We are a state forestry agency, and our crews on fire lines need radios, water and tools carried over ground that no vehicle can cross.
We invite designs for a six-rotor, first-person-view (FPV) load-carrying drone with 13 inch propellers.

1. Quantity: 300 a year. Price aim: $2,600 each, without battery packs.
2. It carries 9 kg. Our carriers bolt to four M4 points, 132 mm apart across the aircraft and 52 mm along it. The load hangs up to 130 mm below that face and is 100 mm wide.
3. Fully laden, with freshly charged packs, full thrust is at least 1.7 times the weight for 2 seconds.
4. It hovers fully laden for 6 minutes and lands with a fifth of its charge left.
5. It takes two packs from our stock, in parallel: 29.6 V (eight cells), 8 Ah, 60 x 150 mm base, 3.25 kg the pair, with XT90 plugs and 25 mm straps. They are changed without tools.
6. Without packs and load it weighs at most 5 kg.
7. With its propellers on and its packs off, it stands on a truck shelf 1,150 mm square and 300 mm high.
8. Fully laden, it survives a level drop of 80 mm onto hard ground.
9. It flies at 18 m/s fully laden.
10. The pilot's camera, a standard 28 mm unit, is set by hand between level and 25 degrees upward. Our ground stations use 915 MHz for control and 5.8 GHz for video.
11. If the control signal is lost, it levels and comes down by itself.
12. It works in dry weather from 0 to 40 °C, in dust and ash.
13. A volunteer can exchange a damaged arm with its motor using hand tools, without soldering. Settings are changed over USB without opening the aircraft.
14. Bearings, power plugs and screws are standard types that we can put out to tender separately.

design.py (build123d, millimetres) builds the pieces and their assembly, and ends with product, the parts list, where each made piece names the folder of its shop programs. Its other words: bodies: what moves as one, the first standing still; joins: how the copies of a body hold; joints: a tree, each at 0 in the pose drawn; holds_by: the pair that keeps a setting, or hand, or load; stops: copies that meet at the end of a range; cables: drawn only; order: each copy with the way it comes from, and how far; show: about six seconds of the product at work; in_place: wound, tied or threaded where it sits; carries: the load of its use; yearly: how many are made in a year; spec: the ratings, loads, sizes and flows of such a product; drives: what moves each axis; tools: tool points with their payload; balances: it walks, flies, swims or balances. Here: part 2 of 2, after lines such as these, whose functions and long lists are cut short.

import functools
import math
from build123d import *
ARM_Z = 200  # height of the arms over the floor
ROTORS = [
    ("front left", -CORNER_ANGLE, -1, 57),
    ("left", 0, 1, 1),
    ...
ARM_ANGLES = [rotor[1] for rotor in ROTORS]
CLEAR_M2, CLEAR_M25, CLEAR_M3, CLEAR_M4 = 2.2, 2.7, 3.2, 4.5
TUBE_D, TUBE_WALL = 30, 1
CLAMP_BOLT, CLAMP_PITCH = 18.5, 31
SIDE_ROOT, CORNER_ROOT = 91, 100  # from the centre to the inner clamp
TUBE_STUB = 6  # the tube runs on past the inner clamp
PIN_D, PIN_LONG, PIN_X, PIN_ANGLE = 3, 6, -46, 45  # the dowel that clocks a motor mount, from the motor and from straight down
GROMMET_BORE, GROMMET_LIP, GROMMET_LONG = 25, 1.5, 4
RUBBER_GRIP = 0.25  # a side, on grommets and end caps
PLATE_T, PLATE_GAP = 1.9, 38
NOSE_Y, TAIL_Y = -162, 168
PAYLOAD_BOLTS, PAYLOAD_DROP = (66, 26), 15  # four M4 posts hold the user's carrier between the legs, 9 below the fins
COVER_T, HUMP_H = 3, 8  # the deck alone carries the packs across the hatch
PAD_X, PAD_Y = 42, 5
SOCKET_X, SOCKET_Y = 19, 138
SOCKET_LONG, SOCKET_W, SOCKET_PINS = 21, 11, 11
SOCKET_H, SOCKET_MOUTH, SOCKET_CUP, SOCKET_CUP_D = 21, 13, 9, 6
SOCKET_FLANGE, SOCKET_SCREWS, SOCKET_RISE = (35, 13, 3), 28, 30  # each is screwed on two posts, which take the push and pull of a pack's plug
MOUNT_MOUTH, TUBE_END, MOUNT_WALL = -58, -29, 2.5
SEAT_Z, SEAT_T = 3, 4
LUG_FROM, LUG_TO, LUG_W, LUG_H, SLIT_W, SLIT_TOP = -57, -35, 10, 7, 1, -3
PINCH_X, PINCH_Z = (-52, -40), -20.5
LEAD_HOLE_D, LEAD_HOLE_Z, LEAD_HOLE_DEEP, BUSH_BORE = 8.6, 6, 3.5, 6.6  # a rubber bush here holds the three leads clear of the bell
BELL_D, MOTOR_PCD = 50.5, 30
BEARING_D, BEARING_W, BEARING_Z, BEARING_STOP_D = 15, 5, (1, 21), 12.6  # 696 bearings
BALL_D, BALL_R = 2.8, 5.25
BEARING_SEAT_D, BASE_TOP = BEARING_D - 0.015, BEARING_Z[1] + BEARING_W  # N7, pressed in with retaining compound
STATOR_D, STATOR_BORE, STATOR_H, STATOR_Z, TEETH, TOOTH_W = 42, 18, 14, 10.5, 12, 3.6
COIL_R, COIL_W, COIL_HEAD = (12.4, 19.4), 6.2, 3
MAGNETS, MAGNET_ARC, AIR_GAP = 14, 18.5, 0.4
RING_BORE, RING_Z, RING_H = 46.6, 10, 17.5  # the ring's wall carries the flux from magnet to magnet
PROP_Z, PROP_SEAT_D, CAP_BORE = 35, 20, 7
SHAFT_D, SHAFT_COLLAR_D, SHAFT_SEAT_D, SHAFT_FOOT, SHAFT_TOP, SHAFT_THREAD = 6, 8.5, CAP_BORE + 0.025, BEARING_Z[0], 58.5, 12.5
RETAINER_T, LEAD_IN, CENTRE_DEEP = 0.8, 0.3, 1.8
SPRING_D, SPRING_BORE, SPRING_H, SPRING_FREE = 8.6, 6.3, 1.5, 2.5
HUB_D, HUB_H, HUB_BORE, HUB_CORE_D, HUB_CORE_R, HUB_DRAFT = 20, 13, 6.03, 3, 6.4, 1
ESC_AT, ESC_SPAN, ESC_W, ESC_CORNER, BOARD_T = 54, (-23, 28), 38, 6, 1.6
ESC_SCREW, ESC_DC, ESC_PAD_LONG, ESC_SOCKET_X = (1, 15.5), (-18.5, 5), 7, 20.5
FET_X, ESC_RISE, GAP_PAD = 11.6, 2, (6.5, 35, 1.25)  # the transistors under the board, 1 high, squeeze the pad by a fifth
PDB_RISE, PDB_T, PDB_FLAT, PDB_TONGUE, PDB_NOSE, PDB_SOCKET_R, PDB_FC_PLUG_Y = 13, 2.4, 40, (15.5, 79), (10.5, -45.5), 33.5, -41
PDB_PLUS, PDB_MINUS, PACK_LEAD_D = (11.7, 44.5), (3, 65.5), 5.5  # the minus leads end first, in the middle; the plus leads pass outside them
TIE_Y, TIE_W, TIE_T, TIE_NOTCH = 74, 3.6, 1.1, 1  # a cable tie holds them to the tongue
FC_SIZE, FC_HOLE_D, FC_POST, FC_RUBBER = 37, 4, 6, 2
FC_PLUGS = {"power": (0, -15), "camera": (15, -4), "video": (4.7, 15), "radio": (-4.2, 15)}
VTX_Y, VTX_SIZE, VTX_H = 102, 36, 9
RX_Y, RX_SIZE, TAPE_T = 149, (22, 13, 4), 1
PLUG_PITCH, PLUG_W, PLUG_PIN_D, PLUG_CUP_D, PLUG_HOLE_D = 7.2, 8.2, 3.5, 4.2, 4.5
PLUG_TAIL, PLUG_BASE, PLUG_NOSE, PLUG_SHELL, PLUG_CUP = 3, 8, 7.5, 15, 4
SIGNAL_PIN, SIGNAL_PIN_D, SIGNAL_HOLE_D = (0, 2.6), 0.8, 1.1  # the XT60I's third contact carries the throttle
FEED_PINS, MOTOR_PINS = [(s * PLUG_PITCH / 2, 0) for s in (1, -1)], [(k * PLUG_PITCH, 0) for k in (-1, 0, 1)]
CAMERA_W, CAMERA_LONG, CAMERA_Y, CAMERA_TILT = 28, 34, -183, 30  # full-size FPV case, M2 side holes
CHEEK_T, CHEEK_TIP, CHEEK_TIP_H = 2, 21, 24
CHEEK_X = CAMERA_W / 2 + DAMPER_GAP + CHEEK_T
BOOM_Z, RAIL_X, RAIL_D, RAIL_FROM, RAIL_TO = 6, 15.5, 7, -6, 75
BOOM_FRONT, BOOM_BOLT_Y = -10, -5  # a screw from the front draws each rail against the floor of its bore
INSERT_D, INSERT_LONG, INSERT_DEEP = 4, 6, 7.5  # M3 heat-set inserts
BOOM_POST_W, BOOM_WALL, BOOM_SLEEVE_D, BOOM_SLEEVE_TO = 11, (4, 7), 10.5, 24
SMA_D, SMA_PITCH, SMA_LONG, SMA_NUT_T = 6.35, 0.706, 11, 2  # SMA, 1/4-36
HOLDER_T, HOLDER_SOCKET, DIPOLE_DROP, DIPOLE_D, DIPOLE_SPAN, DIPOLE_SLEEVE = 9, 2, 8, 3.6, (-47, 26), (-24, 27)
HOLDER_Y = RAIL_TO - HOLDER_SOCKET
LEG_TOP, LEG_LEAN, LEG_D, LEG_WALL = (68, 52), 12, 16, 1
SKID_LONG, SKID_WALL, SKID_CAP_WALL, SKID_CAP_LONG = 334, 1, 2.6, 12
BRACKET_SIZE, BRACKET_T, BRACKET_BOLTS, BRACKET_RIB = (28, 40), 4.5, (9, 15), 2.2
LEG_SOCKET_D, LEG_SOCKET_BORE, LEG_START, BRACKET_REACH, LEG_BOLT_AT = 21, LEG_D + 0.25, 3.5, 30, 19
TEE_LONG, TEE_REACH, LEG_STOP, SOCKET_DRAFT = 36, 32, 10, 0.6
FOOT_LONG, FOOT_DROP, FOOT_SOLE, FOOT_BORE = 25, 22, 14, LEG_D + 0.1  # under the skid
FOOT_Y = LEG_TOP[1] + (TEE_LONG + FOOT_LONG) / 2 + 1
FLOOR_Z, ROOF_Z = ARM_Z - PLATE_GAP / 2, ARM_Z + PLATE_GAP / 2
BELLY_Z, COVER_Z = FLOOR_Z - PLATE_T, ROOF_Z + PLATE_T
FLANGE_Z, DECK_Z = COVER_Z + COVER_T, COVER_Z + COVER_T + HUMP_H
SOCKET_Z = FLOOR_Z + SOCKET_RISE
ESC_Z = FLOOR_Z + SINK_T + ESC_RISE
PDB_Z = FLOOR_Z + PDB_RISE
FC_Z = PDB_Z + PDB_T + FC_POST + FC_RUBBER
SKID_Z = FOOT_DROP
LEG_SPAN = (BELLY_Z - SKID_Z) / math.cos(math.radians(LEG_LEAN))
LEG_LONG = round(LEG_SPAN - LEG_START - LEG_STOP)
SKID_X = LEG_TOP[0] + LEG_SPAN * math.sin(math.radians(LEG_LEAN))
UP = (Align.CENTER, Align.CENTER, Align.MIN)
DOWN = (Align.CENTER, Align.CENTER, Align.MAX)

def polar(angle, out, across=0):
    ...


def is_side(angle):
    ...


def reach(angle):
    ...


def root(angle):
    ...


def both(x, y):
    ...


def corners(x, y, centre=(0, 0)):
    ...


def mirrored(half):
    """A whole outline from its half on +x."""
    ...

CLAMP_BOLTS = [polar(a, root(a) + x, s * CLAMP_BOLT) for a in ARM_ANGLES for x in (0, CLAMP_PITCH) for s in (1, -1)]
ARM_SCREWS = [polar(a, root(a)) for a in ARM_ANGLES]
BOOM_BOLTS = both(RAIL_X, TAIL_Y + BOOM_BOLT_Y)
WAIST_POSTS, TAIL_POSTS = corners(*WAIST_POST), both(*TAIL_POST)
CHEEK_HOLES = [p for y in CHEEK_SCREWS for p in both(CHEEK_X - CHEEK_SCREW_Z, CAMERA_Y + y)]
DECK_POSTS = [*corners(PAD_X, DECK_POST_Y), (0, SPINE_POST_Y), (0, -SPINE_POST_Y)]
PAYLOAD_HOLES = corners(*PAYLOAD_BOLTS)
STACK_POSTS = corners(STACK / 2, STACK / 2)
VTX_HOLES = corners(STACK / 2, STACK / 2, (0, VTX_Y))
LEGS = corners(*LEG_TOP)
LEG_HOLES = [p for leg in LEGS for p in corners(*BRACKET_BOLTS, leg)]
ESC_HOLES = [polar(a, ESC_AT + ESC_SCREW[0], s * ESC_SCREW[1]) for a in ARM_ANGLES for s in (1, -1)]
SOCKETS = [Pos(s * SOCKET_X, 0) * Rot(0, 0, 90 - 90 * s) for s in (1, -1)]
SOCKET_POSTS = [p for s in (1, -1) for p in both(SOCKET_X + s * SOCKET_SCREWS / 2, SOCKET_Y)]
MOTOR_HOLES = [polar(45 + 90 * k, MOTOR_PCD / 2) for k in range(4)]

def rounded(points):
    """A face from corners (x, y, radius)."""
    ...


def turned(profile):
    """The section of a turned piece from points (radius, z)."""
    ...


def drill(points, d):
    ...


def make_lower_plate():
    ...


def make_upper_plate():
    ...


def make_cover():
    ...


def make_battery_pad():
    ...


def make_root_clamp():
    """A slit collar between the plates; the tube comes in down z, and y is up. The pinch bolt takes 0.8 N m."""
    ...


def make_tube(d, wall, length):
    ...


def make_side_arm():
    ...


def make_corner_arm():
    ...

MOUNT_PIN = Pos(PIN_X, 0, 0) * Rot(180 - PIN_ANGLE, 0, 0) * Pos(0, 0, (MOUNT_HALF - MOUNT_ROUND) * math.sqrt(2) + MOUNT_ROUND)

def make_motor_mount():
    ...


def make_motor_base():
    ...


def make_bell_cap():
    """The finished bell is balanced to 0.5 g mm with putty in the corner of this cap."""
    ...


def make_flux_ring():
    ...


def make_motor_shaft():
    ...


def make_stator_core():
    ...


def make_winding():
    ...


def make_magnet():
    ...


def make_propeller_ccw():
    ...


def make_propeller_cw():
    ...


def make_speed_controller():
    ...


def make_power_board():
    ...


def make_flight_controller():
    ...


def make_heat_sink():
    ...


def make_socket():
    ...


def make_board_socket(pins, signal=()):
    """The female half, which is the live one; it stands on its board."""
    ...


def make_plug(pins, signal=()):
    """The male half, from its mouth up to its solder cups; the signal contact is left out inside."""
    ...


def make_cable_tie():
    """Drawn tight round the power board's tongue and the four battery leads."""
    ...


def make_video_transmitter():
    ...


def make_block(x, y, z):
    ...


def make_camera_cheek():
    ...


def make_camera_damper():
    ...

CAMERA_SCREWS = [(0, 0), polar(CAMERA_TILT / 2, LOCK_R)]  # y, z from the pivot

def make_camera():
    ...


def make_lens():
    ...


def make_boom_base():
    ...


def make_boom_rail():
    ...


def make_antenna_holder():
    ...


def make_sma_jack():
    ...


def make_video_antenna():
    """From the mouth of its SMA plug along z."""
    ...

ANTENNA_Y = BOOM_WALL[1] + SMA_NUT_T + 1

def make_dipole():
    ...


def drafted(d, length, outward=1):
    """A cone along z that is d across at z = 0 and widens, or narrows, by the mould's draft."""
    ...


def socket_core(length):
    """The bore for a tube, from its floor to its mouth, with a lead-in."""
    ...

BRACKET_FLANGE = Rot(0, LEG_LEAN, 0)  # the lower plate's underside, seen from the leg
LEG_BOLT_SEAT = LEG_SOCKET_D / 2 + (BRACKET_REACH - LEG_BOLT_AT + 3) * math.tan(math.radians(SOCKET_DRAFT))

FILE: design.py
def bracket_blank():
    """As moulded; the leg runs along +z."""
    with BuildPart() as part:
        add(Pos(0, 0, BRACKET_REACH) * Rot(180, 0, 0) * drafted(LEG_SOCKET_D, BRACKET_REACH + 4))
        split(bisect_by=Plane(BRACKET_FLANGE), keep=Keep.TOP)
        with BuildSketch(Plane(BRACKET_FLANGE)):
            RectangleRounded(*BRACKET_SIZE, 4)
        with BuildSketch(Plane(BRACKET_FLANGE).offset(BRACKET_T)):
            RectangleRounded(BRACKET_SIZE[0] - 1.8, BRACKET_SIZE[1] - 0.2, 4)
        loft()
        fillet(part.edges(Select.NEW).filter_by(lambda e: e.center().Z > 0.5 and e.length > 10), 1.5)
        with BuildSketch(Plane.XY.offset(BRACKET_T - 1)):  # a rib fore and aft
            Rectangle(BRACKET_RIB, BRACKET_SIZE[1] - 3)
        with BuildSketch(Plane.XY.offset(BRACKET_REACH - 6)):
            Rectangle(BRACKET_RIB - 0.6, LEG_SOCKET_D - 1)
        loft()
        add(Pos(0, 0, LEG_START) * socket_core(BRACKET_REACH - LEG_START), mode=Mode.SUBTRACT)
    return part.part


def make_leg_bracket():
    with BuildPart() as part:
        add(bracket_blank())
        with Locations(*[BRACKET_FLANGE * Pos(p) for p in corners(*BRACKET_BOLTS)]):
            Cylinder(CLEAR_M3 / 2, 3 * BRACKET_T, mode=Mode.SUBTRACT)
        drill([Plane.YZ * Pos(0, LEG_BOLT_AT)], CLEAR_M3)
    return part.part


def make_leg():
    with BuildPart() as part:
        add(make_tube(LEG_D, LEG_WALL, LEG_LONG))
        drill([Plane.YZ * Pos(0, LEG_BOLT_AT - LEG_START)], CLEAR_M3)
    return part.part


def tee_cores():
    """The bores from the front, from the rear and for the leg."""
    stop = LEG_SPAN - LEG_START - LEG_LONG
    return [Rot(90, 0, 0) * socket_core(TEE_LONG / 2), Rot(-90, 0, 0) * socket_core(TEE_LONG / 2), Pos(0, 0, stop) * socket_core(TEE_REACH - stop)]


def make_skid_tee():
    """The skid runs along y, the leg comes down z."""
    with BuildPart() as part:
        Cylinder(LEG_SOCKET_D / 2, TEE_LONG, rotation=(90, 0, 0))
        Cylinder(LEG_SOCKET_D / 2 - 0.2, TEE_REACH, align=UP)
        fillet(part.edges(Select.NEW), 2)
        for core in tee_cores():
            add(core, mode=Mode.SUBTRACT)
    return part.part


def make_skid():
    return make_tube(LEG_D, SKID_WALL, SKID_LONG)


def make_skid_foot():
    """The skid runs along z, and y is up."""
    with BuildPart() as part:
        with BuildSketch():
            Circle(LEG_SOCKET_D / 2)
            add(rounded(mirrored([(FOOT_SOLE / 2, -FOOT_DROP, 3), (LEG_SOCKET_D / 2 - 0.5, 0, 0)])))
        extrude(amount=FOOT_LONG / 2, both=True, taper=SOCKET_DRAFT)
        drill([(0, 0)], FOOT_BORE)
    return part.part


def make_skid_cap():
    with BuildPart() as part:
        with Locations((0, 0, SKID_CAP_WALL)):
            Cylinder(LEG_D / 2 + SKID_CAP_WALL, SKID_CAP_LONG, align=DOWN)
        fillet(part.edges().sort_by(Axis.Z)[-1], 2.5)
        Cylinder(LEG_D / 2 - RUBBER_GRIP, SKID_CAP_LONG, align=DOWN, mode=Mode.SUBTRACT)
    return part.part


# ---- Standard parts
BUTTON_HEADS = {2.5: (4.7, 1.4, 1.5), 3: (5.7, 1.65, 2), 4: (7.6, 2.2, 2.5)}  # ISO 7380: across, high, key
CAP_HEADS = {2: (3.8, 2, 1.5), 3: (5.5, 3, 2.5)}  # ISO 4762
LOCK_NUTS = {2.5: (5, 2, 2.75), 3: (5.5, 2.4, 4), 6: (10, 5.7, 9.1)}  # across flats, hexagon, height


def make_screw(d, length, heads=BUTTON_HEADS):
    across, high, key = heads[d]
    with BuildPart() as part:
        if heads is BUTTON_HEADS:
            revolve(turned([(0, 0), (across / 2, 0), (across / 2, 0.15 * high), (0.42 * across, 0.58 * high), (0.25 * across, high), (0, high)]), Axis.Z)
        else:
            Cylinder(across / 2, high, align=UP)
        Cylinder(d / 2, length, align=DOWN)
        with BuildSketch(Plane.XY.offset(high)):
            RegularPolygon(key / 2, 6, major_radius=False)
        extrude(amount=-0.6 * high, mode=Mode.SUBTRACT)
    return part.part


def make_hexagon(flats, high, bore):
    with BuildPart() as part:
        with BuildSketch():
            RegularPolygon(flats / 2, 6, major_radius=False)
            Circle(bore / 2, mode=Mode.SUBTRACT)
        extrude(amount=high)
    return part.part


def make_lock_nut(d, flange=0):
    flats, hexagon, high = LOCK_NUTS[d]
    with BuildPart() as part:
        add(make_hexagon(flats, hexagon, d))
        Cylinder(0.47 * flats, high, align=UP)
        if flange:
            revolve(turned([(0, 0), (flange / 2, 0), (flange / 2, 1.1), (0, 2.8)]), Axis.Z)
        Hole(d / 2)
    return part.part


def make_ring(outside, bore, high):
    return make_tube(outside, (outside - bore) / 2, high)


def make_outer_ring():
    with BuildPart() as part:
        add(make_ring(BEARING_D, 12.2, BEARING_W))
        with Locations((0, 0, 0.3)):
            add(make_ring(BEARING_D - 1, 9, BEARING_W - 0.6))
        with Locations((0, 0, BEARING_W / 2)):
            Torus(BALL_R, BALL_D / 2)
    return part.part


def make_inner_ring():
    with BuildPart() as part:
        add(make_ring(8.9, SHAFT_D, BEARING_W))
        with Locations((0, 0, BEARING_W / 2)):
            Torus(BALL_R, BALL_D / 2 + 0.02, mode=Mode.SUBTRACT)
    return part.part


def make_lead_bush():
    outside = LEAD_HOLE_D / 2 + RUBBER_GRIP / 2
    with BuildPart() as part:
        revolve(turned([(BUSH_BORE / 2, -1), (outside + 1, -1), (outside + 1, 0), (outside, 0), (outside, MOUNT_WALL), (BUSH_BORE / 2, MOUNT_WALL)]), Axis.Z)
    return part.part


def make_dowel():
    with BuildPart() as part:
        Cylinder(PIN_D / 2, PIN_LONG, align=UP)
        chamfer(part.edges().filter_by(GeomType.CIRCLE), LEAD_IN)
    return part.part


def make_insert():
    with BuildPart() as part:
        Cylinder(INSERT_D / 2, INSERT_LONG, align=DOWN)
        Hole(3 / 2)
    return part.part


def make_tube_grommet():
    inside = TUBE_D / 2 - TUBE_WALL + RUBBER_GRIP
    with BuildPart() as part:
        revolve(turned([(GROMMET_BORE / 2, -GROMMET_LIP), (TUBE_D / 2 - 0.5, -GROMMET_LIP), (TUBE_D / 2 - 0.5, 0), (inside, 0),
                        (inside, GROMMET_LONG), (inside - 1, GROMMET_LONG), (GROMMET_BORE / 2, 1)]), Axis.Z)
    return part.part


def make_board_grommet():
    with BuildPart() as part:
        top = BOARD_T + FC_RUBBER
        revolve(turned([(1.5, -FC_RUBBER), (3, -FC_RUBBER), (3, 0), (FC_HOLE_D / 2, 0), (FC_HOLE_D / 2, BOARD_T), (3, BOARD_T), (3, top), (1.5, top)]), Axis.Z)
    return part.part


# ---- Places
FLIP = Rot(180, 0, 0)
ALONG_X, ALONG_Y = Rot(0, 90, 0), Rot(-90, 0, 0)
ARMS = [Pos(0, 0, ARM_Z) * Rot(0, 0, a) for a in ARM_ANGLES]
MOUNTS = [arm * Pos(reach(a), 0, 0) for arm, a in zip(ARMS, ARM_ANGLES)]
MOTORS = [mount * Pos(0, 0, SEAT_Z) for mount in MOUNTS]
TUBES = [arm * Pos(root(a) - TUBE_STUB, 0, 0) * ALONG_X for arm, a in zip(ARMS, ARM_ANGLES)]
CLAMPS = [arm * Pos(root(a) + x, 0, 0) * Plane.YZ.location for arm, a in zip(ARMS, ARM_ANGLES) for x in (0, CLAMP_PITCH)]
HUBS = [motor * Pos(0, 0, PROP_Z + HUB_H / 2) * Rot(0, 0, blade - a) for motor, (_, a, _, blade) in zip(MOTORS, ROTORS)]
ESCS = [Rot(0, 0, a) * Pos(ESC_AT, 0, ESC_Z) for a in ARM_ANGLES]
SINKS = [esc * Pos(ESC_SCREW[0], 0, FLOOR_Z - ESC_Z) for esc in ESCS]
MOTOR_SOCKETS = [esc * Pos(ESC_SOCKET_X, 0, BOARD_T) * Rot(0, 0, 90) for esc in ESCS]
FEED_SOCKETS = [Rot(0, 0, a) * Pos(PDB_SOCKET_R, 0, PDB_Z + PDB_T) * Rot(0, 0, 90) for a in ARM_ANGLES]
LEG_AXES = [Pos(x, y, BELLY_Z) * Rot(0, 0, 0 if x > 0 else 180) * Rot(0, 180 - LEG_LEAN, 0) for x, y in LEGS]
LEG_BOLTS = [leg * Pos(0, 0, LEG_BOLT_AT) * Rot(0, -90, 0) for leg in LEG_AXES]
CAMERA = Pos(0, CAMERA_Y, ARM_Z)
CHEEKS = [Plane((s * CHEEK_X, CAMERA_Y, ARM_Z), x_dir=(0, 1, 0), z_dir=(-s, 0, 0)).location for s in (1, -1)]
BOOM = Pos(0, TAIL_Y, ARM_Z + BOOM_Z)


def at(points, z, turn=Location()):
    return [Pos(x, y, z) * turn for x, y in points]


def copies(piece, places):
    return [place * piece for place in places]


if __name__ == "__main__":
    assembly = Compound(children=[
        Pos(0, 0, BELLY_Z) * make_lower_plate(),  # Lower plate-1
        Pos(0, 0, ROOF_Z) * make_upper_plate(),  # Upper plate-1
        Pos(0, 0, COVER_Z) * make_cover(),  # Cover-1
        *copies(make_battery_pad(), at(both(PAD_X, PAD_Y), DECK_Z)),  # Battery pad
        *copies(make_root_clamp(), CLAMPS),  # Root clamp
        *copies(make_screw(3, 8), at(CLAMP_BOLTS[1::2], BELLY_Z, FLIP)),  # Clamp screw
        *copies(make_screw(3, 20, CAP_HEADS), at(CLAMP_BOLTS[::2], BELLY_Z, FLIP)),  # Clamp bolt
        *copies(make_screw(3, 8), at(ARM_SCREWS, BELLY_Z, FLIP)),  # Arm screw
        *copies(make_screw(3, 8, CAP_HEADS), at(CLAMP_BOLTS, COVER_Z)),  # Frame bolt
        *copies(make_hexagon(7, PAYLOAD_DROP, 4), at(PAYLOAD_HOLES, BELLY_Z - PAYLOAD_DROP)),  # Payload post
        *copies(make_screw(4, 8), at(PAYLOAD_HOLES, FLOOR_Z)),  # Payload screw
        *copies(make_hexagon(5.5, PLATE_GAP, 3), at(WAIST_POSTS + TAIL_POSTS, FLOOR_Z)),  # Standoff
        *copies(make_screw(3, 8), at(WAIST_POSTS + TAIL_POSTS + CHEEK_HOLES + VTX_HOLES, BELLY_Z, FLIP) + at(TAIL_POSTS, COVER_Z)),  # Plate screw
        *copies(make_screw(3, 10), at(WAIST_POSTS + CHEEK_HOLES + BOOM_BOLTS, FLANGE_Z)),  # Cover screw
        *copies(make_hexagon(5.5, HUMP_H, 3), at(DECK_POSTS, COVER_Z)),  # Deck post
        *copies(make_screw(3, 6), at(DECK_POSTS, ROOF_Z, FLIP)),  # Post screw
        *copies(make_screw(3, 6), at(DECK_POSTS, DECK_Z)),  # Deck screw
        *copies(make_hexagon(5.5, SOCKET_RISE, 3), at(SOCKET_POSTS, FLOOR_Z, Rot(0, 0, 30))),  # Socket post
        *copies(make_socket(), [Pos(0, SOCKET_Y, SOCKET_Z) * place for place in SOCKETS]),  # Battery socket
        *copies(make_screw(3, 8), at(SOCKET_POSTS, BELLY_Z, FLIP) + at(SOCKET_POSTS, SOCKET_Z + SOCKET_FLANGE[2])),  # Socket screw
        *copies(make_side_arm(), [t for t, a in zip(TUBES, ARM_ANGLES) if is_side(a)]),  # Side arm
        *copies(make_corner_arm(), [t for t, a in zip(TUBES, ARM_ANGLES) if not is_side(a)]),  # Corner arm
        *copies(make_tube_grommet(), TUBES),  # Tube grommet
        *copies(make_motor_mount(), MOUNTS),  # Motor mount
        *copies(make_dowel(), [m * MOUNT_PIN * Pos(0, 0, -PIN_LONG) for m in MOUNTS]),  # Mount pin
        *copies(make_lead_bush(), [m * Pos(TUBE_END, 0, LEAD_HOLE_Z) * ALONG_X for m in MOUNTS]),  # Lead bush
        *copies(make_screw(3, 10, CAP_HEADS), [m * Pos(x, LUG_W / 2, PINCH_Z) * ALONG_Y for m in MOUNTS for x in PINCH_X]),  # Pinch screw
        *copies(make_screw(4, 10), [m * p for m in MOTORS for p in at(MOTOR_HOLES, -SEAT_T, FLIP)]),  # Motor screw
        *copies(make_motor_base(), MOTORS),  # Motor base
        *copies(make_outer_ring(), [m * Pos(0, 0, z) for m in MOTORS for z in BEARING_Z]),  # Bearing outer ring
        *copies(make_inner_ring(), [m * Pos(0, 0, z) for m in MOTORS for z in BEARING_Z]),  # Bearing inner ring
        *copies(make_stator_core(), [m * Pos(0, 0, STATOR_Z) for m in MOTORS]),  # Stator core
        *copies(make_winding(), [m * Pos(0, 0, STATOR_Z) for m in MOTORS]),  # Stator winding
        *copies(make_motor_shaft(), MOTORS),  # Motor shaft
        *copies(make_bell_cap(), MOTORS),  # Bell cap
        *copies(make_flux_ring(), [m * Pos(0, 0, RING_Z) for m in MOTORS]),  # Flux ring
        *copies(make_magnet(), [m * Pos(0, 0, STATOR_Z) * Rot(0, 0, 360 * k / MAGNETS - MAGNET_ARC / 2) for m in MOTORS for k in range(MAGNETS)]),  # Magnet
        *copies(make_ring(SPRING_D, SPRING_BORE, SPRING_H), [m * Pos(0, 0, BASE_TOP) for m in MOTORS]),  # Preload ring
        *copies(make_ring(9, CLEAR_M3, RETAINER_T), [m * Pos(0, 0, SHAFT_FOOT - RETAINER_T) for m in MOTORS]),  # Retainer washer
        *copies(make_screw(3, 6), [m * Pos(0, 0, SHAFT_FOOT - RETAINER_T) * FLIP for m in MOTORS]),  # Retainer screw
        *copies(make_propeller_cw(), [hub for hub, rotor in zip(HUBS, ROTORS) if rotor[2] < 0]),  # Propeller CW
        *copies(make_propeller_ccw(), [hub for hub, rotor in zip(HUBS, ROTORS) if rotor[2] > 0]),  # Propeller CCW
        *copies(make_lock_nut(6, flange=14.2), [m * Pos(0, 0, PROP_Z + HUB_H) for m in MOTORS]),  # Propeller nut
        *copies(make_heat_sink(), SINKS),  # Heat sink
        *copies(make_block(*GAP_PAD), [esc * Pos(FET_X, 0, -ESC_RISE) for esc in ESCS]),  # Thermal pad
        *copies(make_ring(5, CLEAR_M25, ESC_RISE), at(ESC_HOLES, ESC_Z - ESC_RISE)),  # Sink spacer
        *copies(make_speed_controller(), ESCS),  # Speed controller
        *copies(make_board_socket(MOTOR_PINS), MOTOR_SOCKETS),  # Motor socket
        *copies(make_plug(MOTOR_PINS), [socket * Pos(0, 0, PLUG_BASE) for socket in MOTOR_SOCKETS]),  # Motor plug
        *copies(make_screw(2.5, 12), at(ESC_HOLES, BELLY_Z, FLIP)),  # Sink bolt
        *copies(make_lock_nut(2.5), at(ESC_HOLES, ESC_Z + BOARD_T)),  # Sink nut
        *copies(make_screw(3, 35), at(STACK_POSTS, BELLY_Z, FLIP)),  # Stack bolt
        *copies(make_ring(6, CLEAR_M3, PDB_RISE), at(STACK_POSTS, FLOOR_Z)),  # Stack spacer
        Pos(0, 0, PDB_Z) * make_power_board(),  # Power board-1
        *copies(make_board_socket(FEED_PINS, [SIGNAL_PIN]), FEED_SOCKETS),  # Feed socket
        *copies(make_plug(FEED_PINS, [SIGNAL_PIN]), [socket * Pos(0, 0, PLUG_BASE) for socket in FEED_SOCKETS]),  # Feed plug
        Pos(0, TIE_Y, PDB_Z) * make_cable_tie(),  # Cable tie-1
        *copies(make_hexagon(5.5, FC_POST, 3), at(STACK_POSTS, PDB_Z + PDB_T)),  # Stack post
        *copies(make_board_grommet(), at(STACK_POSTS, FC_Z)),  # Board grommet
        Pos(0, 0, FC_Z) * make_flight_controller(),  # Flight controller-1
        *copies(make_lock_nut(3), at(STACK_POSTS, FC_Z + BOARD_T + FC_RUBBER)),  # Stack nut
        Pos(0, VTX_Y, FLOOR_Z) * make_video_transmitter(),  # Video transmitter-1
        Pos(0, RX_Y, FLOOR_Z) * make_block(*RX_SIZE[:2], TAPE_T),  # Foam tape-1
        Pos(0, RX_Y, FLOOR_Z + TAPE_T) * make_block(*RX_SIZE),  # Receiver-1
        *copies(make_camera_cheek(), CHEEKS),  # Camera cheek
        *copies(make_camera_damper(), [cheek * Pos(0, 0, CHEEK_T) * Rot(0, 0, -s * CAMERA_TILT / 2) for cheek, s in zip(CHEEKS, (1, -1))]),  # Camera damper
        CAMERA * make_camera(),  # Camera-1
        CAMERA * Pos(0, -CAMERA_LONG / 2 - 1, 0) * Rot(90, 0, 0) * make_lens(),  # Lens-1
        *copies(make_screw(2, 6, CAP_HEADS), [CAMERA * Pos(s * CHEEK_X, y, z) * Rot(0, 90 * s, 0) for s in (1, -1) for y, z in CAMERA_SCREWS]),  # Camera screw
        Pos(0, TAIL_Y, ARM_Z) * make_boom_base(),  # Boom base-1
        *copies(make_insert(), at(BOOM_BOLTS, FLOOR_Z, FLIP) + at(BOOM_BOLTS, ROOF_Z)),  # Boom insert
        *copies(make_screw(3, 8), at(BOOM_BOLTS, BELLY_Z, FLIP)),  # Boom screw
        *copies(make_screw(3, 10), [BOOM * p for p in at(both(RAIL_X, BOOM_FRONT), 0, Rot(90, 0, 0))]),  # Rail screw
        *copies(make_boom_rail(), [BOOM * p for p in at(both(RAIL_X, RAIL_FROM), 0, ALONG_Y)]),  # Boom rail
        BOOM * Pos(0, HOLDER_Y, 0) * make_antenna_holder(),  # Antenna holder-1
        *copies(make_screw(3, 12), [BOOM * p for p in at(both(RAIL_X, HOLDER_Y + HOLDER_T), 0, ALONG_Y)]),  # Holder screw
        BOOM * Pos(0, BOOM_WALL[0], 0) * ALONG_Y * make_sma_jack(),  # SMA jack-1
        BOOM * Pos(0, BOOM_WALL[1], 0) * ALONG_Y * make_hexagon(8, SMA_NUT_T, SMA_D),  # SMA nut-1
        BOOM * Pos(0, ANTENNA_Y, 0) * ALONG_Y * make_video_antenna(),  # Video antenna-1
        BOOM * Pos(DIPOLE_SPAN[0], HOLDER_Y + HOLDER_T / 2, -DIPOLE_DROP) * ALONG_X * make_dipole(),  # Control antenna-1
        *copies(make_leg_bracket(), LEG_AXES),  # Leg bracket
        *copies(make_screw(3, 12), at(LEG_HOLES, BELLY_Z - BRACKET_T, FLIP)),  # Bracket bolt
        *copies(make_lock_nut(3), at(LEG_HOLES, FLOOR_Z)),  # Bracket nut
        *copies(make_leg(), [leg * Pos(0, 0, LEG_START) for leg in LEG_AXES]),  # Leg
        *copies(make_screw(3, 28), [bolt * Pos(0, 0, LEG_BOLT_SEAT) for bolt in LEG_BOLTS]),  # Leg bolt
        *copies(make_lock_nut(3), [bolt * FLIP * Pos(0, 0, LEG_BOLT_SEAT) for bolt in LEG_BOLTS]),  # Leg nut
        *copies(make_skid_tee(), [leg * Pos(0, 0, LEG_SPAN) * Rot(0, 180, 0) for leg in LEG_AXES]),  # Skid tee
        *copies(make_skid(), at(both(SKID_X, -SKID_LONG / 2), SKID_Z, ALONG_Y)),  # Skid
        *copies(make_skid_foot(), at(corners(SKID_X, FOOT_Y), SKID_Z, Rot(90, 0, 0))),  # Skid foot
        *copies(make_skid_cap(), [Pos(x, y, SKID_Z) * Rot(-90 if y > 0 else 90, 0, 0) for x, y in corners(SKID_X, SKID_LONG / 2)]),  # Skid cap
    ])


# ---- The product
def named(piece, first, last=None):
    return [f"{piece}-{n}" for n in range(first, (last or first) + 1)]


def share(piece, each, k):
    """The copies of a piece that belong to the k-th arm or leg."""
    return named(piece, each * k + 1, each * (k + 1))


def point(place, *xyz):
    return [round(v, 3) for v in (place * Pos(*xyz)).position]


def way(place, *xyz):
    return [round(v, 6) for v in (Location((0, 0, 0), place.orientation) * Pos(Vector(*xyz).normalized())).position]


def put(names, side=(0, 0, 1), travel=30):
    return {"put": [names] if isinstance(names, str) else names, "from": list(side), "travel": travel}

def cable(d, finish, *stations):
    """Each station: a frame, a point in it and the cable's direction there."""
    return {"d": d, "finish": finish, "through": [["frame", point(place, *p), way(place, *heading)] for place, p, heading in stations]}


def lead(colours, across, *stations):
    """Thin wires side by side between two plugs, at the 1 mm pitch of JST SH."""
    offsets = [Vector(across) * ((len(colours) - 1) / 2 - k) for k in range(len(colours))]
    return [cable(0.8, f"{colour} plastic", *((place, Vector(p) + offset, heading) for place, p, heading in stations)) for colour, offset in zip(colours, offsets)]


ABOVE, BELOW, AFT, FORE = (0, 0, 1), (0, 0, -1), (0, 1, 0), (0, -1, 0)
WORLD = Location()
SIX, FOUR = range(len(ROTORS)), range(len(LEGS))
ROTOR_NAMES = [f"{rotor[0]} rotor" for rotor in ROTORS]
TUBE_NAMES = ["Corner arm-1", "Side arm-1", "Corner arm-2", "Corner arm-3", "Side arm-2", "Corner arm-4"]
PROP_NAMES = [f"Propeller {'CCW' if rotor[2] > 0 else 'CW'}-{k // 2 + 1}" for k, rotor in enumerate(ROTORS)]
SKID_OF_LEG = ["Skid-1" if x > 0 else "Skid-2" for x, _ in LEGS]


def rotor_copies(k):
    return [PROP_NAMES[k], *share("Magnet", MAGNETS, k), *share("Bearing inner ring", 2, k),
            *(f"{piece}-{k + 1}" for piece in ("Motor shaft", "Bell cap", "Flux ring", "Preload ring", "Retainer washer", "Retainer screw", "Propeller nut"))]


def arm_joins(k):
    n = k + 1
    return [
        *([clamp, TUBE_NAMES[k], "clamp"] for clamp in share("Root clamp", 2, k)),
        [f"Motor mount-{n}", TUBE_NAMES[k], "clamp"],
        [f"Mount pin-{n}", f"Motor mount-{n}", "press"],
        [f"Lead bush-{n}", f"Motor mount-{n}", "press"],
        [f"Tube grommet-{n}", TUBE_NAMES[k], "press"],
        *([ring, f"Motor base-{n}", "press"] for ring in share("Bearing outer ring", 2, k)),
        [f"Stator core-{n}", f"Motor base-{n}", "glue"],
        [f"Motor shaft-{n}", f"Bell cap-{n}", "press"],
        [f"Flux ring-{n}", f"Bell cap-{n}", "press"],
        *([magnet, f"Flux ring-{n}", "glue"] for magnet in share("Magnet", MAGNETS, k)),
        [f"Motor socket-{n}", f"Speed controller-{n}", "solder"],
        [f"Motor plug-{n}", f"Motor socket-{n}", "press"],
        [f"Feed socket-{n}", "Power board-1", "solder"],
        [f"Feed plug-{n}", f"Feed socket-{n}", "press"],
    ]


def arm_steps(k):
    """The arm is built aside, slid into its two clamps, located and pinched; it comes out the same way, with the roof on."""
    n, lower, upper = k + 1, 2 * k + 1, 2 * k + 2
    inward, outward, across = way(ARMS[k], -1, 0, 0), way(ARMS[k], 1, 0, 0), way(ARMS[k], 0, 1, 0)
    return [
        {"group": f"bell {n}", "steps": [
            put(f"Bell cap-{n}"), put(f"Motor shaft-{n}", BELOW, 40), put(f"Flux ring-{n}", BELOW), put(share("Magnet", MAGNETS, k), BELOW)]},
        {"group": f"motor {n}", "steps": [
            put(f"Motor base-{n}"),
            put([f"Bearing outer ring-{lower}", f"Bearing inner ring-{lower}"], BELOW, 10),
            put([f"Bearing outer ring-{upper}", f"Bearing inner ring-{upper}"], ABOVE, 10),
            put([f"Stator core-{n}", f"Stator winding-{n}"]), put(f"Preload ring-{n}", ABOVE, 10), put(f"@bell {n}", ABOVE, 40),
            put(f"Retainer washer-{n}", BELOW, 10), put(f"Retainer screw-{n}", BELOW, 12)]},
        {"group": f"arm {n}", "steps": [
            put(f"Motor mount-{n}"), put(f"Lead bush-{n}", inward, 40), put(f"@motor {n}"), put(share("Motor screw", 4, k), BELOW, 40),
            put(TUBE_NAMES[k], inward, 40), put(f"Mount pin-{n}", way(MOUNTS[k] * MOUNT_PIN, 0, 0, 1), 10), put(share("Pinch screw", 2, k), across, 40),
            put(f"Tube grommet-{n}", inward, 10)]},
        *(step for c in (lower, upper) for step in (put(f"Root clamp-{c}"), put(f"Clamp screw-{c}", BELOW, 15))),
        put(f"@arm {n}", outward, 60), put(f"Arm screw-{n}", BELOW, 15), put(share("Clamp bolt", 2, k), BELOW, 25), put(f"Motor plug-{n}"),
    ]


def controller_steps(k):
    n = k + 1
    return [
        {"group": f"controller {n}", "steps": [put(f"Speed controller-{n}"), put(f"Motor socket-{n}", ABOVE, 10)]},
        put(f"Heat sink-{n}"), put(f"Thermal pad-{n}"), put(share("Sink bolt", 2, k), BELOW, 20), put(share("Sink spacer", 2, k)),
        put(f"@controller {n}"), put(share("Sink nut", 2, k), ABOVE, 10),
    ]


def gear_steps(side):
    """One skid with its two legs."""
    legs = [k for k in FOUR if SKID_OF_LEG[k] == f"Skid-{side}"]
    steps = [put(f"Skid-{side}")]
    for k in legs:
        n, end, up = k + 1, way(LEG_BOLTS[k], 0, 0, 1), way(LEG_AXES[k], 0, 0, -1)
        outward = AFT if LEGS[k][1] > 0 else FORE
        steps += [put(f"Skid tee-{n}", outward, 150), put(f"Skid foot-{n}", outward, 110), put(f"Skid cap-{n}", outward), put(f"Leg-{n}", up),
                  put(f"Leg bracket-{n}", up), put(f"Leg bolt-{n}", end, 35), put(f"Leg nut-{n}", [-v for v in end], 10)]
    return [{"group": f"skid {side}", "steps": steps}, put(f"@skid {side}", BELOW)]


def drive_cables(k):
    arm, a, out, back = Rot(0, 0, ARM_ANGLES[k]), ARM_ANGLES[k], (1, 0, 0), (-1, 0, 0)
    esc_top, cups = ESC_Z + BOARD_T, PLUG_BASE + PLUG_SHELL + PLUG_CUP / 2
    pad, lead_z = ESC_AT + ESC_DC[0], ARM_Z + LEAD_HOLE_Z

    def pigtail(d, colour, pad_y, pin, cup_d):
        """Soldered flat on the speed controller; a slack loop round the power board's edge leads to the side of a cup."""
        low, high, bend = esc_top + d / 2, PDB_Z + PDB_T + cups, pad + ESC_PAD_LONG / 2
        return cable(d, colour, (arm, (pad, pad_y, low), out), (arm, (bend, pad_y, low), out), (arm, (bend + (high - low) / 2, (pad_y + pin[0]) / 2, (low + high) / 2), ABOVE),
                     (arm, (bend, pin[0], high), back), (arm, (PDB_SOCKET_R - pin[1] + cup_d / 2, pin[0], high), back))

    def phase(pin, y, z):
        """From its cup along the tube, and at (y, z) through the bush and the slot in the motor's base."""
        cup, mouth = ESC_AT + ESC_SOCKET_X + PLUG_CUP_D / 2, SIDE_ROOT - TUBE_STUB
        return cable(3, "black rubber", (arm, (cup, pin[0], esc_top + cups + 0.3), (1, -0.02 * pin[0], -0.2)), (arm, (mouth, 0.8 * pin[0], ARM_Z + 7.3), (1, -0.02 * pin[0], -0.8)),
                     (arm, (mouth + 25, 0.6 * pin[0], ARM_Z), out), (arm, (reach(a) + TUBE_END - 10, y, lead_z + z), out), (arm, (reach(a) - BELL_D / 2, y, lead_z + z), out),
                     (arm, (reach(a) - COIL_R[1] + 3, 2 * y, ARM_Z + SEAT_Z + STATOR_Z - COIL_HEAD - 1.3), (1, 0.3 * y, 0.8 - 0.25 * z)))

    return [
        *(pigtail(3.5, colour, s * ESC_DC[1], pin, PLUG_CUP_D) for s, pin, colour in zip((1, -1), FEED_PINS, ("red rubber", "black rubber"))),
        pigtail(1, "white rubber", 0, SIGNAL_PIN, SIGNAL_PIN_D),
        *(phase(pin, *polar(turn, BUSH_BORE / 2 - 1.55)) for pin, turn in zip(MOTOR_PINS, (210, 90, -30))),
    ]


def battery_cables(s):
    """Soldered on the bench into the side of the socket's cups, and flat onto the power board's bars. None crosses another, or the other pole's bar."""
    cup, level = SOCKET_Z - SOCKET_CUP + PACK_LEAD_D / 2, PDB_Z + PDB_T + PACK_LEAD_D / 2
    return [cable(PACK_LEAD_D, colour, (WORLD, (s * x, SOCKET_Y - SOCKET_CUP_D / 2, cup), FORE),
                  (WORLD, (s * pad[0], PDB_TONGUE[1] + 6, level), FORE), (WORLD, (s * pad[0], pad[1] - 3, level), FORE))
            for x, pad, colour in ((SOCKET_X + SOCKET_PINS / 2, PDB_PLUS, "red rubber"), (SOCKET_X - SOCKET_PINS / 2, PDB_MINUS, "black rubber"))]


def signal_cables():
    fc, high, vtx_top, rx_top = FC_Z + BOARD_T, ROOF_Z - 4, FLOOR_Z + VTX_H, FLOOR_Z + TAPE_T + RX_SIZE[2]
    power, camera, video, radio = FC_PLUGS.values()
    w, across, sma_z, coax_z = WORLD, (1, 0, 0), ARM_Z + BOOM_Z, ARM_Z + BOOM_Z - DIPOLE_DROP
    to_camera = lead(["red", "black", "yellow"], across, (w, (*camera, fc), ABOVE), (w, (camera[0] - 4, camera[1] - 11, high + 2), (-0.6, -1, 0)), (w, (2, -PDB_SOCKET_R, high + 2), FORE),
                     (w, (0, -60, high - 2), (0, -1, -0.2)), (w, (0, -120, ARM_Z - 6), FORE), (w, (0, -145, ARM_Z + 2), FORE), (w, (0, CAMERA_Y + CAMERA_LONG / 2, ARM_Z), FORE))
    for wire in to_camera:
        wire["through"][-1][0] = "camera"
    return [
        *lead([*["white"] * 3, "red", "black", "red", "black", "yellow", "green", "blue", *["white"] * 3], across, (w, (0, PDB_FC_PLUG_Y, PDB_Z + PDB_T), ABOVE),
              (w, (0, PDB_FC_PLUG_Y, fc), ABOVE), (w, (0, (PDB_FC_PLUG_Y + power[1]) / 2, fc + 8.5), AFT), (w, (*power, fc), BELOW)),
        *to_camera,
        *lead(["black", "red", "black", "yellow", "green"], across, (w, (*video, fc), ABOVE), (w, (3, video[1] + 11, high), AFT), (w, (3, VTX_Y, high - 3), (0, 1, -0.3)), (w, (3, VTX_Y + 14, vtx_top), BELOW)),
        *lead(["green", "white", "black", "red"], across, (w, (*radio, fc), ABOVE), (w, (-3, radio[1] + 11, high), AFT), (w, (-3, VTX_Y + 6, high - 2), (0, 1, -0.2)),
              (w, (0, SOCKET_Y - 4, ARM_Z + 2), (0, 1, -0.7)), (w, (0, RX_Y - 3, rx_top), BELOW)),
        cable(1.8, "black rubber", (w, (12, VTX_Y + VTX_SIZE / 2, vtx_top - 3), AFT), (w, (14, SOCKET_Y, vtx_top + 2), (0, 1, 0.5)), (w, (0, TAIL_Y + BOOM_WALL[0] - 8, sma_z), AFT)),
        cable(1.2, "black rubber", (w, (0, RX_Y + 4, rx_top), ABOVE), (w, (0, TAIL_Y - 3, coax_z), AFT), (w, (0, TAIL_Y + HOLDER_Y + (HOLDER_T - DIPOLE_D) / 2, coax_z), AFT)),
    ]


def made(folder, material, finish):
    return {"folder": folder, "material": material, "finish": finish}


def bought(name, finish, material=None, grams=None, threads=None):
    return {key: value for key, value in dict(bought=name, finish=finish, material=material, grams=grams, threads=threads).items() if value}


def thread(d, pitch, start, end, male=False):
    return {"male": male, "d": d, "pitch": pitch, "from": list(start), "to": list(end)}


ALLOY, SHEET_ALLOY = "aluminium 6061-T6", "aluminium 7075-T6"
ANODISED, BLACK_STEEL, YELLOW = "#161618 anodised", "blackened steel", "#d9cf2a plastic"
STATOR_NAME = "wound stator 4214, 12 slots, 380 rpm/V, 29.6 V 50 A, for a brushless outrunner motor"
CAMERA_NAME = "FPV camera 28 mm, 1500 lines, 12 V 1 W"

product = {
    "name": "13 inch hexacopter FPV drone",
    "yearly": 300,
    "pieces": {
        "Lower plate": made("lower_plate", SHEET_ALLOY, ANODISED),
        "Upper plate": made("upper_plate", SHEET_ALLOY, ANODISED),
        "Cover": made("cover", "PC", "#202022 plastic"),
        "Battery pad": made("battery_pad", "rubber EPDM", "black rubber"),
        "Root clamp": made("root_clamp", ALLOY, ANODISED),
        "Side arm": made("side_arm", ALLOY, ANODISED),
        "Corner arm": made("corner_arm", ALLOY, ANODISED),
        "Motor mount": made("motor_mount", ALLOY, ANODISED),
        "Motor base": made("motor_base", ALLOY, ANODISED),
        "Bell cap": made("bell_cap", ALLOY, ANODISED),
        "Flux ring": made("flux_ring", "free-cutting steel 11SMnPb30", BLACK_STEEL),
        "Motor shaft": made("motor_shaft", "stainless steel 420", "stainless steel"),
        "Propeller CW": made("propeller_cw", "PA6-CF30", "#1e1e20 plastic"),
        "Propeller CCW": made("propeller_ccw", "PA6-CF30", "#1e1e20 plastic"),
        "Heat sink": made("heat_sink", "aluminium 6063-T6", ANODISED),
        "Speed controller": made("speed_controller", "FR4", "blue plastic"),
        "Power board": made("power_board", "FR4", "black plastic"),
        "Flight controller": made("flight_controller", "FR4", "black plastic"),
        "Camera cheek": made("camera_cheek", ALLOY, "#55565a anodised"),
        "Camera damper": made("camera_damper", "silicone", "black rubber"),
        "Boom base": made("boom_base", "PA12", "#2c2c2e plastic"),
        "Boom rail": made("boom_rail", ALLOY, "#77787c anodised"),
        "Antenna holder": made("antenna_holder", "PA12", "#2c2c2e plastic"),
        "Leg bracket": made("leg_bracket", "PA6-GF30", "black plastic"),
        "Leg": made("leg", ALLOY, ANODISED),
        "Skid tee": made("skid_tee", "PA6-GF30", "black plastic"),
        "Skid": made("skid", ALLOY, ANODISED),
        "Skid foot": made("skid_foot", "rubber EPDM", "black rubber"),
        "Frame bolt": bought("ISO4762 M3x8 with nylon patch", "stainless steel"),
        "Clamp screw": bought("ISO7380 M3x8 with nylon patch", BLACK_STEEL),
        "Clamp bolt": bought("ISO4762 M3x20 with nylon patch", BLACK_STEEL),
        "Arm screw": bought("ISO7380 M3x8 with nylon patch", BLACK_STEEL),
        "Mount pin": bought("ISO2338 3x6", "stainless steel"),
        "Payload screw": bought("ISO7380 M4x8 with thread lock", BLACK_STEEL),
        "Plate screw": bought("ISO7380 M3x8 with nylon patch", BLACK_STEEL),
        "Cover screw": bought("ISO7380 M3x10 with nylon patch", "stainless steel"),
        "Post screw": bought("ISO7380 M3x6 with thread lock", BLACK_STEEL),
        "Deck screw": bought("ISO7380 M3x6 with nylon patch", BLACK_STEEL),
        "Socket screw": bought("ISO7380 M3x8 with nylon patch", BLACK_STEEL),
        "Pinch screw": bought("ISO4762 M3x10 with thread lock", BLACK_STEEL),
        "Motor screw": bought("ISO7380 M4x10 with thread lock", BLACK_STEEL),
        "Retainer screw": bought("ISO7380 M3x6 with thread lock", BLACK_STEEL),
        "Sink bolt": bought("ISO7380 M2.5x12", BLACK_STEEL),
        "Sink nut": bought("ISO10511 M2.5", "stainless steel"),
        "Stack bolt": bought("ISO7380 M3x35", BLACK_STEEL),
        "Stack nut": bought("ISO10511 M3", "stainless steel"),
        "Camera screw": bought("ISO4762 M2x6 with thread lock", BLACK_STEEL),
        "Boom insert": bought("INSERT M3x6", "brass"),
        "Boom screw": bought("ISO7380 M3x8 with nylon patch", BLACK_STEEL),
        "Rail screw": bought("ISO7380 M3x10 with nylon patch", BLACK_STEEL),
        "Holder screw": bought("ISO7380 M3x12 with nylon patch", BLACK_STEEL),
        "Leg bolt": bought("ISO7380 M3x28", BLACK_STEEL),
        "Leg nut": bought("ISO10511 M3", "stainless steel"),
        "Bracket bolt": bought("ISO7380 M3x12", BLACK_STEEL),
        "Bracket nut": bought("ISO10511 M3", "stainless steel"),
        "Bearing outer ring": bought("BEARING 696", "steel"),
        "Bearing inner ring": bought("BEARING 696", "steel"),
        "Preload ring": bought(f"wave spring {SPRING_BORE} x {SPRING_D}, free height {SPRING_FREE}, 15 N at {SPRING_H}", "stainless steel", "stainless spring steel 301", 0.1),
        "Retainer washer": bought("wide washer ISO 7093 M3", "stainless steel", "stainless steel 304", 0.4),
        "Propeller nut": bought("flanged lock nut DIN 6926 M6", BLACK_STEEL, "steel", 4, [thread(6, 1, (0, 0, 0), (0, 0, LOCK_NUTS[6][1]))]),
        "Standoff": bought("hexagon standoff M3 x 38, aluminium", ANODISED, ALLOY, 2, [thread(3, 0.5, (0, 0, 0), (0, 0, PLATE_GAP))]),
        "Socket post": bought("hexagon standoff M3 x 30, aluminium", ANODISED, ALLOY, 1.6, [thread(3, 0.5, (0, 0, 0), (0, 0, SOCKET_RISE))]),
        "Payload post": bought("hexagon standoff M4 x 15, aluminium", ANODISED, ALLOY, 1.3, [thread(4, 0.7, (0, 0, 0), (0, 0, PAYLOAD_DROP))]),
        "Stack post": bought("hexagon standoff M3 x 6, nylon", "black plastic", "PA6", 0.2, [thread(3, 0.5, (0, 0, 0), (0, 0, FC_POST))]),
        "Stack spacer": bought("nylon spacer 6 x 3.2 x 13", "black plastic", "PA6", 0.3),
        "Deck post": bought("hexagon standoff M3 x 8, aluminium", ANODISED, ALLOY, 0.4, [thread(3, 0.5, (0, 0, 0), (0, 0, HUMP_H))]),
        "Sink spacer": bought("aluminium spacer 5 x 2.7 x 2", "aluminium", ALLOY, 0.1),
        "Cable tie": bought("cable tie 3.6 x 150", "black plastic", "PA6", 0.5),
        "Board grommet": bought("silicone damping grommet M3", "blue rubber", "silicone", 0.1),
        "Tube grommet": bought("open rubber grommet for a 28 mm bore", "black rubber", "rubber EPDM", 1),
        "Lead bush": bought("flanged rubber cable bush for an 8.6 mm hole", "black rubber", "rubber EPDM", 0.1),
        "Skid cap": bought("rubber end cap for 16 mm tube", "black rubber", "rubber EPDM", 1.6),
        "Thermal pad": bought("thermal gap pad 1.25 mm, 6 W/mK", "grey rubber", "silicone", 0.9),
        "Foam tape": bought("double-sided foam tape 1 mm", "grey rubber", "foam", 0.1),
        "Stator core": bought(STATOR_NAME, "steel", "steel", 70),
        "Stator winding": bought(STATOR_NAME, "copper", "copper", 36),
        "Magnet": bought("neodymium arc magnet N52SH, 14 x 7.2 x 1.9", "nickel", "steel", 1.42),
        "Battery socket": bought("XT90 panel connector with screw flange, male, 90 A", YELLOW, "PA6", 9),
        "Feed socket": bought("XT60I connector for a board, female, 60 A, with signal contact", YELLOW, "PA6", 3.5),
        "Feed plug": bought("XT60I connector, male, 60 A, with signal contact", YELLOW, "PA6", 3.5),
        "Motor socket": bought("MR60 connector for a board, female, 3 poles, 60 A", YELLOW, "PA6", 4.5),
        "Motor plug": bought("MR60 connector, male, 3 poles, 60 A", YELLOW, "PA6", 4.5),
        "Video transmitter": bought("video transmitter 5.8 GHz with heat sink, 12 V 9 W", ANODISED, ALLOY, 24, [thread(3, 0.5, (x, y, 0), (x, y, VTX_H)) for x, y in STACK_POSTS]),
        "Receiver": bought("radio receiver 915 MHz, 5 V 0.5 W", "black plastic", "PC", 2),
        "Camera": bought(CAMERA_NAME, "aluminium", ALLOY, 22,
                         [thread(2, 0.4, (s * CAMERA_W / 2, y, z), (s * (CAMERA_W / 2 - 4), y, z)) for s in (1, -1) for y, z in CAMERA_SCREWS]),
        "Lens": bought(CAMERA_NAME, "black plastic", "glass", 3),
        "SMA jack": bought("SMA bulkhead jack on a coaxial lead", "brass", "brass C360", 3, [thread(SMA_D, SMA_PITCH, (0, 0, 0), (0, 0, SMA_LONG), male=True)]),
        "SMA nut": bought("SMA nut 1/4-36", "brass", "brass C360", 0.4, [thread(SMA_D, SMA_PITCH, (0, 0, 0), (0, 0, SMA_NUT_T))]),
        "Video antenna": bought("capped antenna 5.8 GHz, 100 mm, SMA", "black plastic", "ABS", 11, [thread(SMA_D, SMA_PITCH, (0, 0, 0), (0, 0, BOOM_WALL[0] + SMA_LONG - ANTENNA_Y))]),
        "Control antenna": bought("sleeved dipole antenna 915 MHz", "black plastic", "PVC", 3),
    },
    "bodies": {
        "frame": ["Lower plate-1"],
        **{ROTOR_NAMES[k]: rotor_copies(k) for k in SIX},
        "camera": ["Camera-1", "Lens-1", *named("Camera damper", 1, 2), *named("Camera screw", 1, 4)],
    },
    "joins": [
        *(join for k in SIX for join in arm_joins(k)),
        *([pad, "Cover-1", "glue"] for pad in named("Battery pad", 1, 2)),
        *([insert, "Boom base-1", "press"] for insert in named("Boom insert", 1, 4)),
        *([f"Thermal pad-{k + 1}", f"Heat sink-{k + 1}", "glue"] for k in SIX),  # it sticks by its own tack
        ["Cable tie-1", "Power board-1", "tie"],
        ["Foam tape-1", "Lower plate-1", "glue"],
        ["Receiver-1", "Foam tape-1", "glue"],
        ["Control antenna-1", "Antenna holder-1", "glue"],
        *([f"Leg bracket-{k + 1}", f"Leg-{k + 1}", "glue"] for k in FOUR),
        *([f"Skid tee-{k + 1}", tube, "glue"] for k in FOUR for tube in (f"Leg-{k + 1}", SKID_OF_LEG[k])),
        *([f"Skid foot-{k + 1}", SKID_OF_LEG[k], "glue"] for k in FOUR),
        *([f"Skid cap-{k + 1}", SKID_OF_LEG[k], "press"] for k in FOUR),
    ],
    "joints": [
        *({"name": ROTOR_NAMES[k], "type": "hinge", "on": "frame", "moves": ROTOR_NAMES[k], "at": point(MOTORS[k], 0, 0, PROP_Z / 2), "axis": [0, 0, ROTORS[k][2]]} for k in SIX),
        {"name": "camera tilt", "type": "hinge", "on": "frame", "moves": "camera", "at": point(CAMERA, 0, 0, 0), "axis": [-1, 0, 0], "range": [0, CAMERA_TILT],
         "holds_by": ["Camera damper-1", "Camera cheek-1"]},
    ],
    "stops": [{"joint": "camera tilt", "at": end, "between": ["Camera screw-2", "Camera cheek-1"]} for end in (0, CAMERA_TILT)],
    # 0.025 N m per A: 28 A steadily, 48 A at full throttle; 9480 rpm needs full packs, 32 V under load. The stator turns the bell by its magnets.
    "drives": [{"joint": ROTOR_NAMES[k], "by": [f"Stator core-{k + 1}", f"Flux ring-{k + 1}"], "rated": 0.7, "peak": 1.2, "speed": 56880, "brake": False} for k in SIX],
    "tools": [{"on": "Lower plate-1", "at": [0, 0, BELLY_Z - PAYLOAD_DROP], "payload_kg": 9}],  # the carrier is bolted to the four posts round this point
    "balances": True,  # it flies
    # Pack rail: two 8-cell packs in parallel on the XT90 sockets, 29.6 V; four 8 AWG leads to the power board. A laden hover takes 100 A, six motors at their rating 168 A, full throttle 286 A.
    #   Shunts on the power board measure it. After 3 s over 180 A, in which a contact of 0.3 milliohm warms by 10 K, the flight controller holds it to the two sockets' 180 A.
    #   Each motor: its own speed controller, 42 A steadily and 75 A in bursts, fed by two 12 AWG leads with an XT60I plug; three 16 AWG leads with an MR60 plug run through the arm.
    #   The controller brakes and senses the rotor by these leads. Its own shunt limits it to 55 A and cuts a stalled motor; its two polymer capacitors bear 11 A of ripple.
    #   Throttle: from the flight controller by the 13-way ribbon to the power board, and on by the third contact of each XT60I.
    # 12 V rail: converter on the power board, 1 A; camera by a 3-way and video transmitter by a 5-way lead from the flight controller, which writes volts, amperes, charge used and warnings into the video.
    # 5 V rail: converter on the power board, 1 A; its buzzer; flight controller by the ribbon, receiver by a 4-way lead, a plug for an optional satellite receiver and compass.
    #   Inertial sensor and barometer are on the flight controller, at 3.3 V.
    # Protection: a surge diode that clamps at 58 V, under every part's rating, and a 2 A fuse before the converters. The motors' path has no fuse, which would drop the aircraft.
    #   A TVS array guards the flight controller's USB socket, and no two of its plugs have the same number of ways.
    # Stop: there is no button. The radio disarms the motors; without its signal the aircraft levels, sinks by the barometer and disarms on the ground. Pulling both packs isolates it.
    "cables": [*battery_cables(1), *battery_cables(-1), *(lead for k in SIX for lead in drive_cables(k)), *signal_cables()],
    "order": [
        put("Lower plate-1"),
        *gear_steps(1), *gear_steps(2), put(named("Bracket bolt", 1, 16), BELOW, 15), put(named("Bracket nut", 1, 16), ABOVE, 10),
        put(named("Payload post", 1, 4), BELOW, 20), put(named("Payload screw", 1, 4), ABOVE, 15),
        *(step for k in SIX for step in controller_steps(k)),
        put("Video transmitter-1"), put(named("Plate screw", 11, 14), BELOW, 15), put("Foam tape-1"), put("Receiver-1"),
        put(named("Socket post", 1, 4)), put(named("Socket screw", 1, 4), BELOW, 15), put(named("Standoff", 1, 6)), put(named("Plate screw", 1, 6), BELOW, 15),
        {"group": "power board", "steps": [put("Power board-1"), put(named("Feed socket", 1, 6), ABOVE, 10), {"put": ["Cable tie-1"], "in_place": "tied"}]},
        put(named("Stack bolt", 1, 4), BELOW, 40), put(named("Stack spacer", 1, 4), ABOVE, 40), put("@power board"), put(named("Stack post", 1, 4)),
        put(named("Battery socket", 1, 2)), put(named("Socket screw", 5, 8)),
        {"group": "flight controller", "steps": [put("Flight controller-1"), put(named("Board grommet", 1, 4), ABOVE, 10)]},
        put("@flight controller"), put(named("Stack nut", 1, 4), ABOVE, 10), put(named("Feed plug", 1, 6)),
        {"group": "nose", "steps": [
            put(["Camera-1", "Lens-1"]),
            *(step for n, side in ((1, (1, 0, 0)), (2, (-1, 0, 0))) for step in (
                put(f"Camera damper-{n}", side, 10), put(f"Camera cheek-{n}", side, 15), put(share("Camera screw", 2, n - 1), side, 10)))]},
        put("@nose"), put(named("Plate screw", 7, 10), BELOW, 15),
        {"group": "boom", "steps": [
            put("Boom base-1"), put(named("Boom insert", 1, 2), BELOW, 10), put(named("Boom insert", 3, 4), ABOVE, 10),
            put("SMA jack-1", FORE), put("SMA nut-1", AFT), put("Video antenna-1", AFT), put(named("Boom rail", 1, 2), AFT, 40), put(named("Rail screw", 1, 2), FORE, 15),
            {"put": ["Antenna holder-1"], "path": [[0, HOLDER_SOCKET + 1, 0], [0, 0, -30]]},
            put(named("Holder screw", 1, 2), AFT, 15), {"put": ["Control antenna-1"], "path": [[0, (HOLDER_T + DIPOLE_D) / 2 + 0.3, 0], [0, 0, -20]]}]},
        put("@boom"), put(named("Boom screw", 1, 2), BELOW, 15),
        *(step for k in SIX for step in arm_steps(k)),
        {"group": "roof", "steps": [put("Upper plate-1"), put(named("Deck post", 1, 6)), put(named("Post screw", 1, 6), BELOW, 10)]},
        put("@roof", ABOVE, 50), put(named("Frame bolt", 1, 24), ABOVE, 15), put(named("Plate screw", 15, 16)),
        put("Cover-1"), put(named("Deck screw", 1, 6)), put(named("Cover screw", 1, 10)), put(named("Battery pad", 1, 2)),
        put(PROP_NAMES), put(named("Propeller nut", 1, 6), ABOVE, 15),
    ],
    "show": [
        {"move": {name: 240 for name in ROTOR_NAMES}, "seconds": 1.2},
        {"move": {**{name: 1680 for name in ROTOR_NAMES}, "camera tilt": CAMERA_TILT}, "seconds": 2.4, "steady": True},
        {"move": {**{name: 3600 for name in ROTOR_NAMES}, "camera tilt": 0}, "seconds": 2.4, "steady": True},
    ],
    "carries": [{"on": named("Battery pad", 1, 2), "newtons": 32}, {"on": named("Payload post", 1, 4), "newtons": 88}],  # the packs and the payload, which are the user's, as are their straps
    "spec": {
        "grams": 3700,
        "volts": 29.6,
        "loads": [{"on": "Motor mount-2", "newtons": 53, "way": [0, 0, 1], "at": point(MOTORS[1], 0, 0, 0)}, {"joint": ROTOR_NAMES[1], "newton_metres": 1.2}],
    },
}
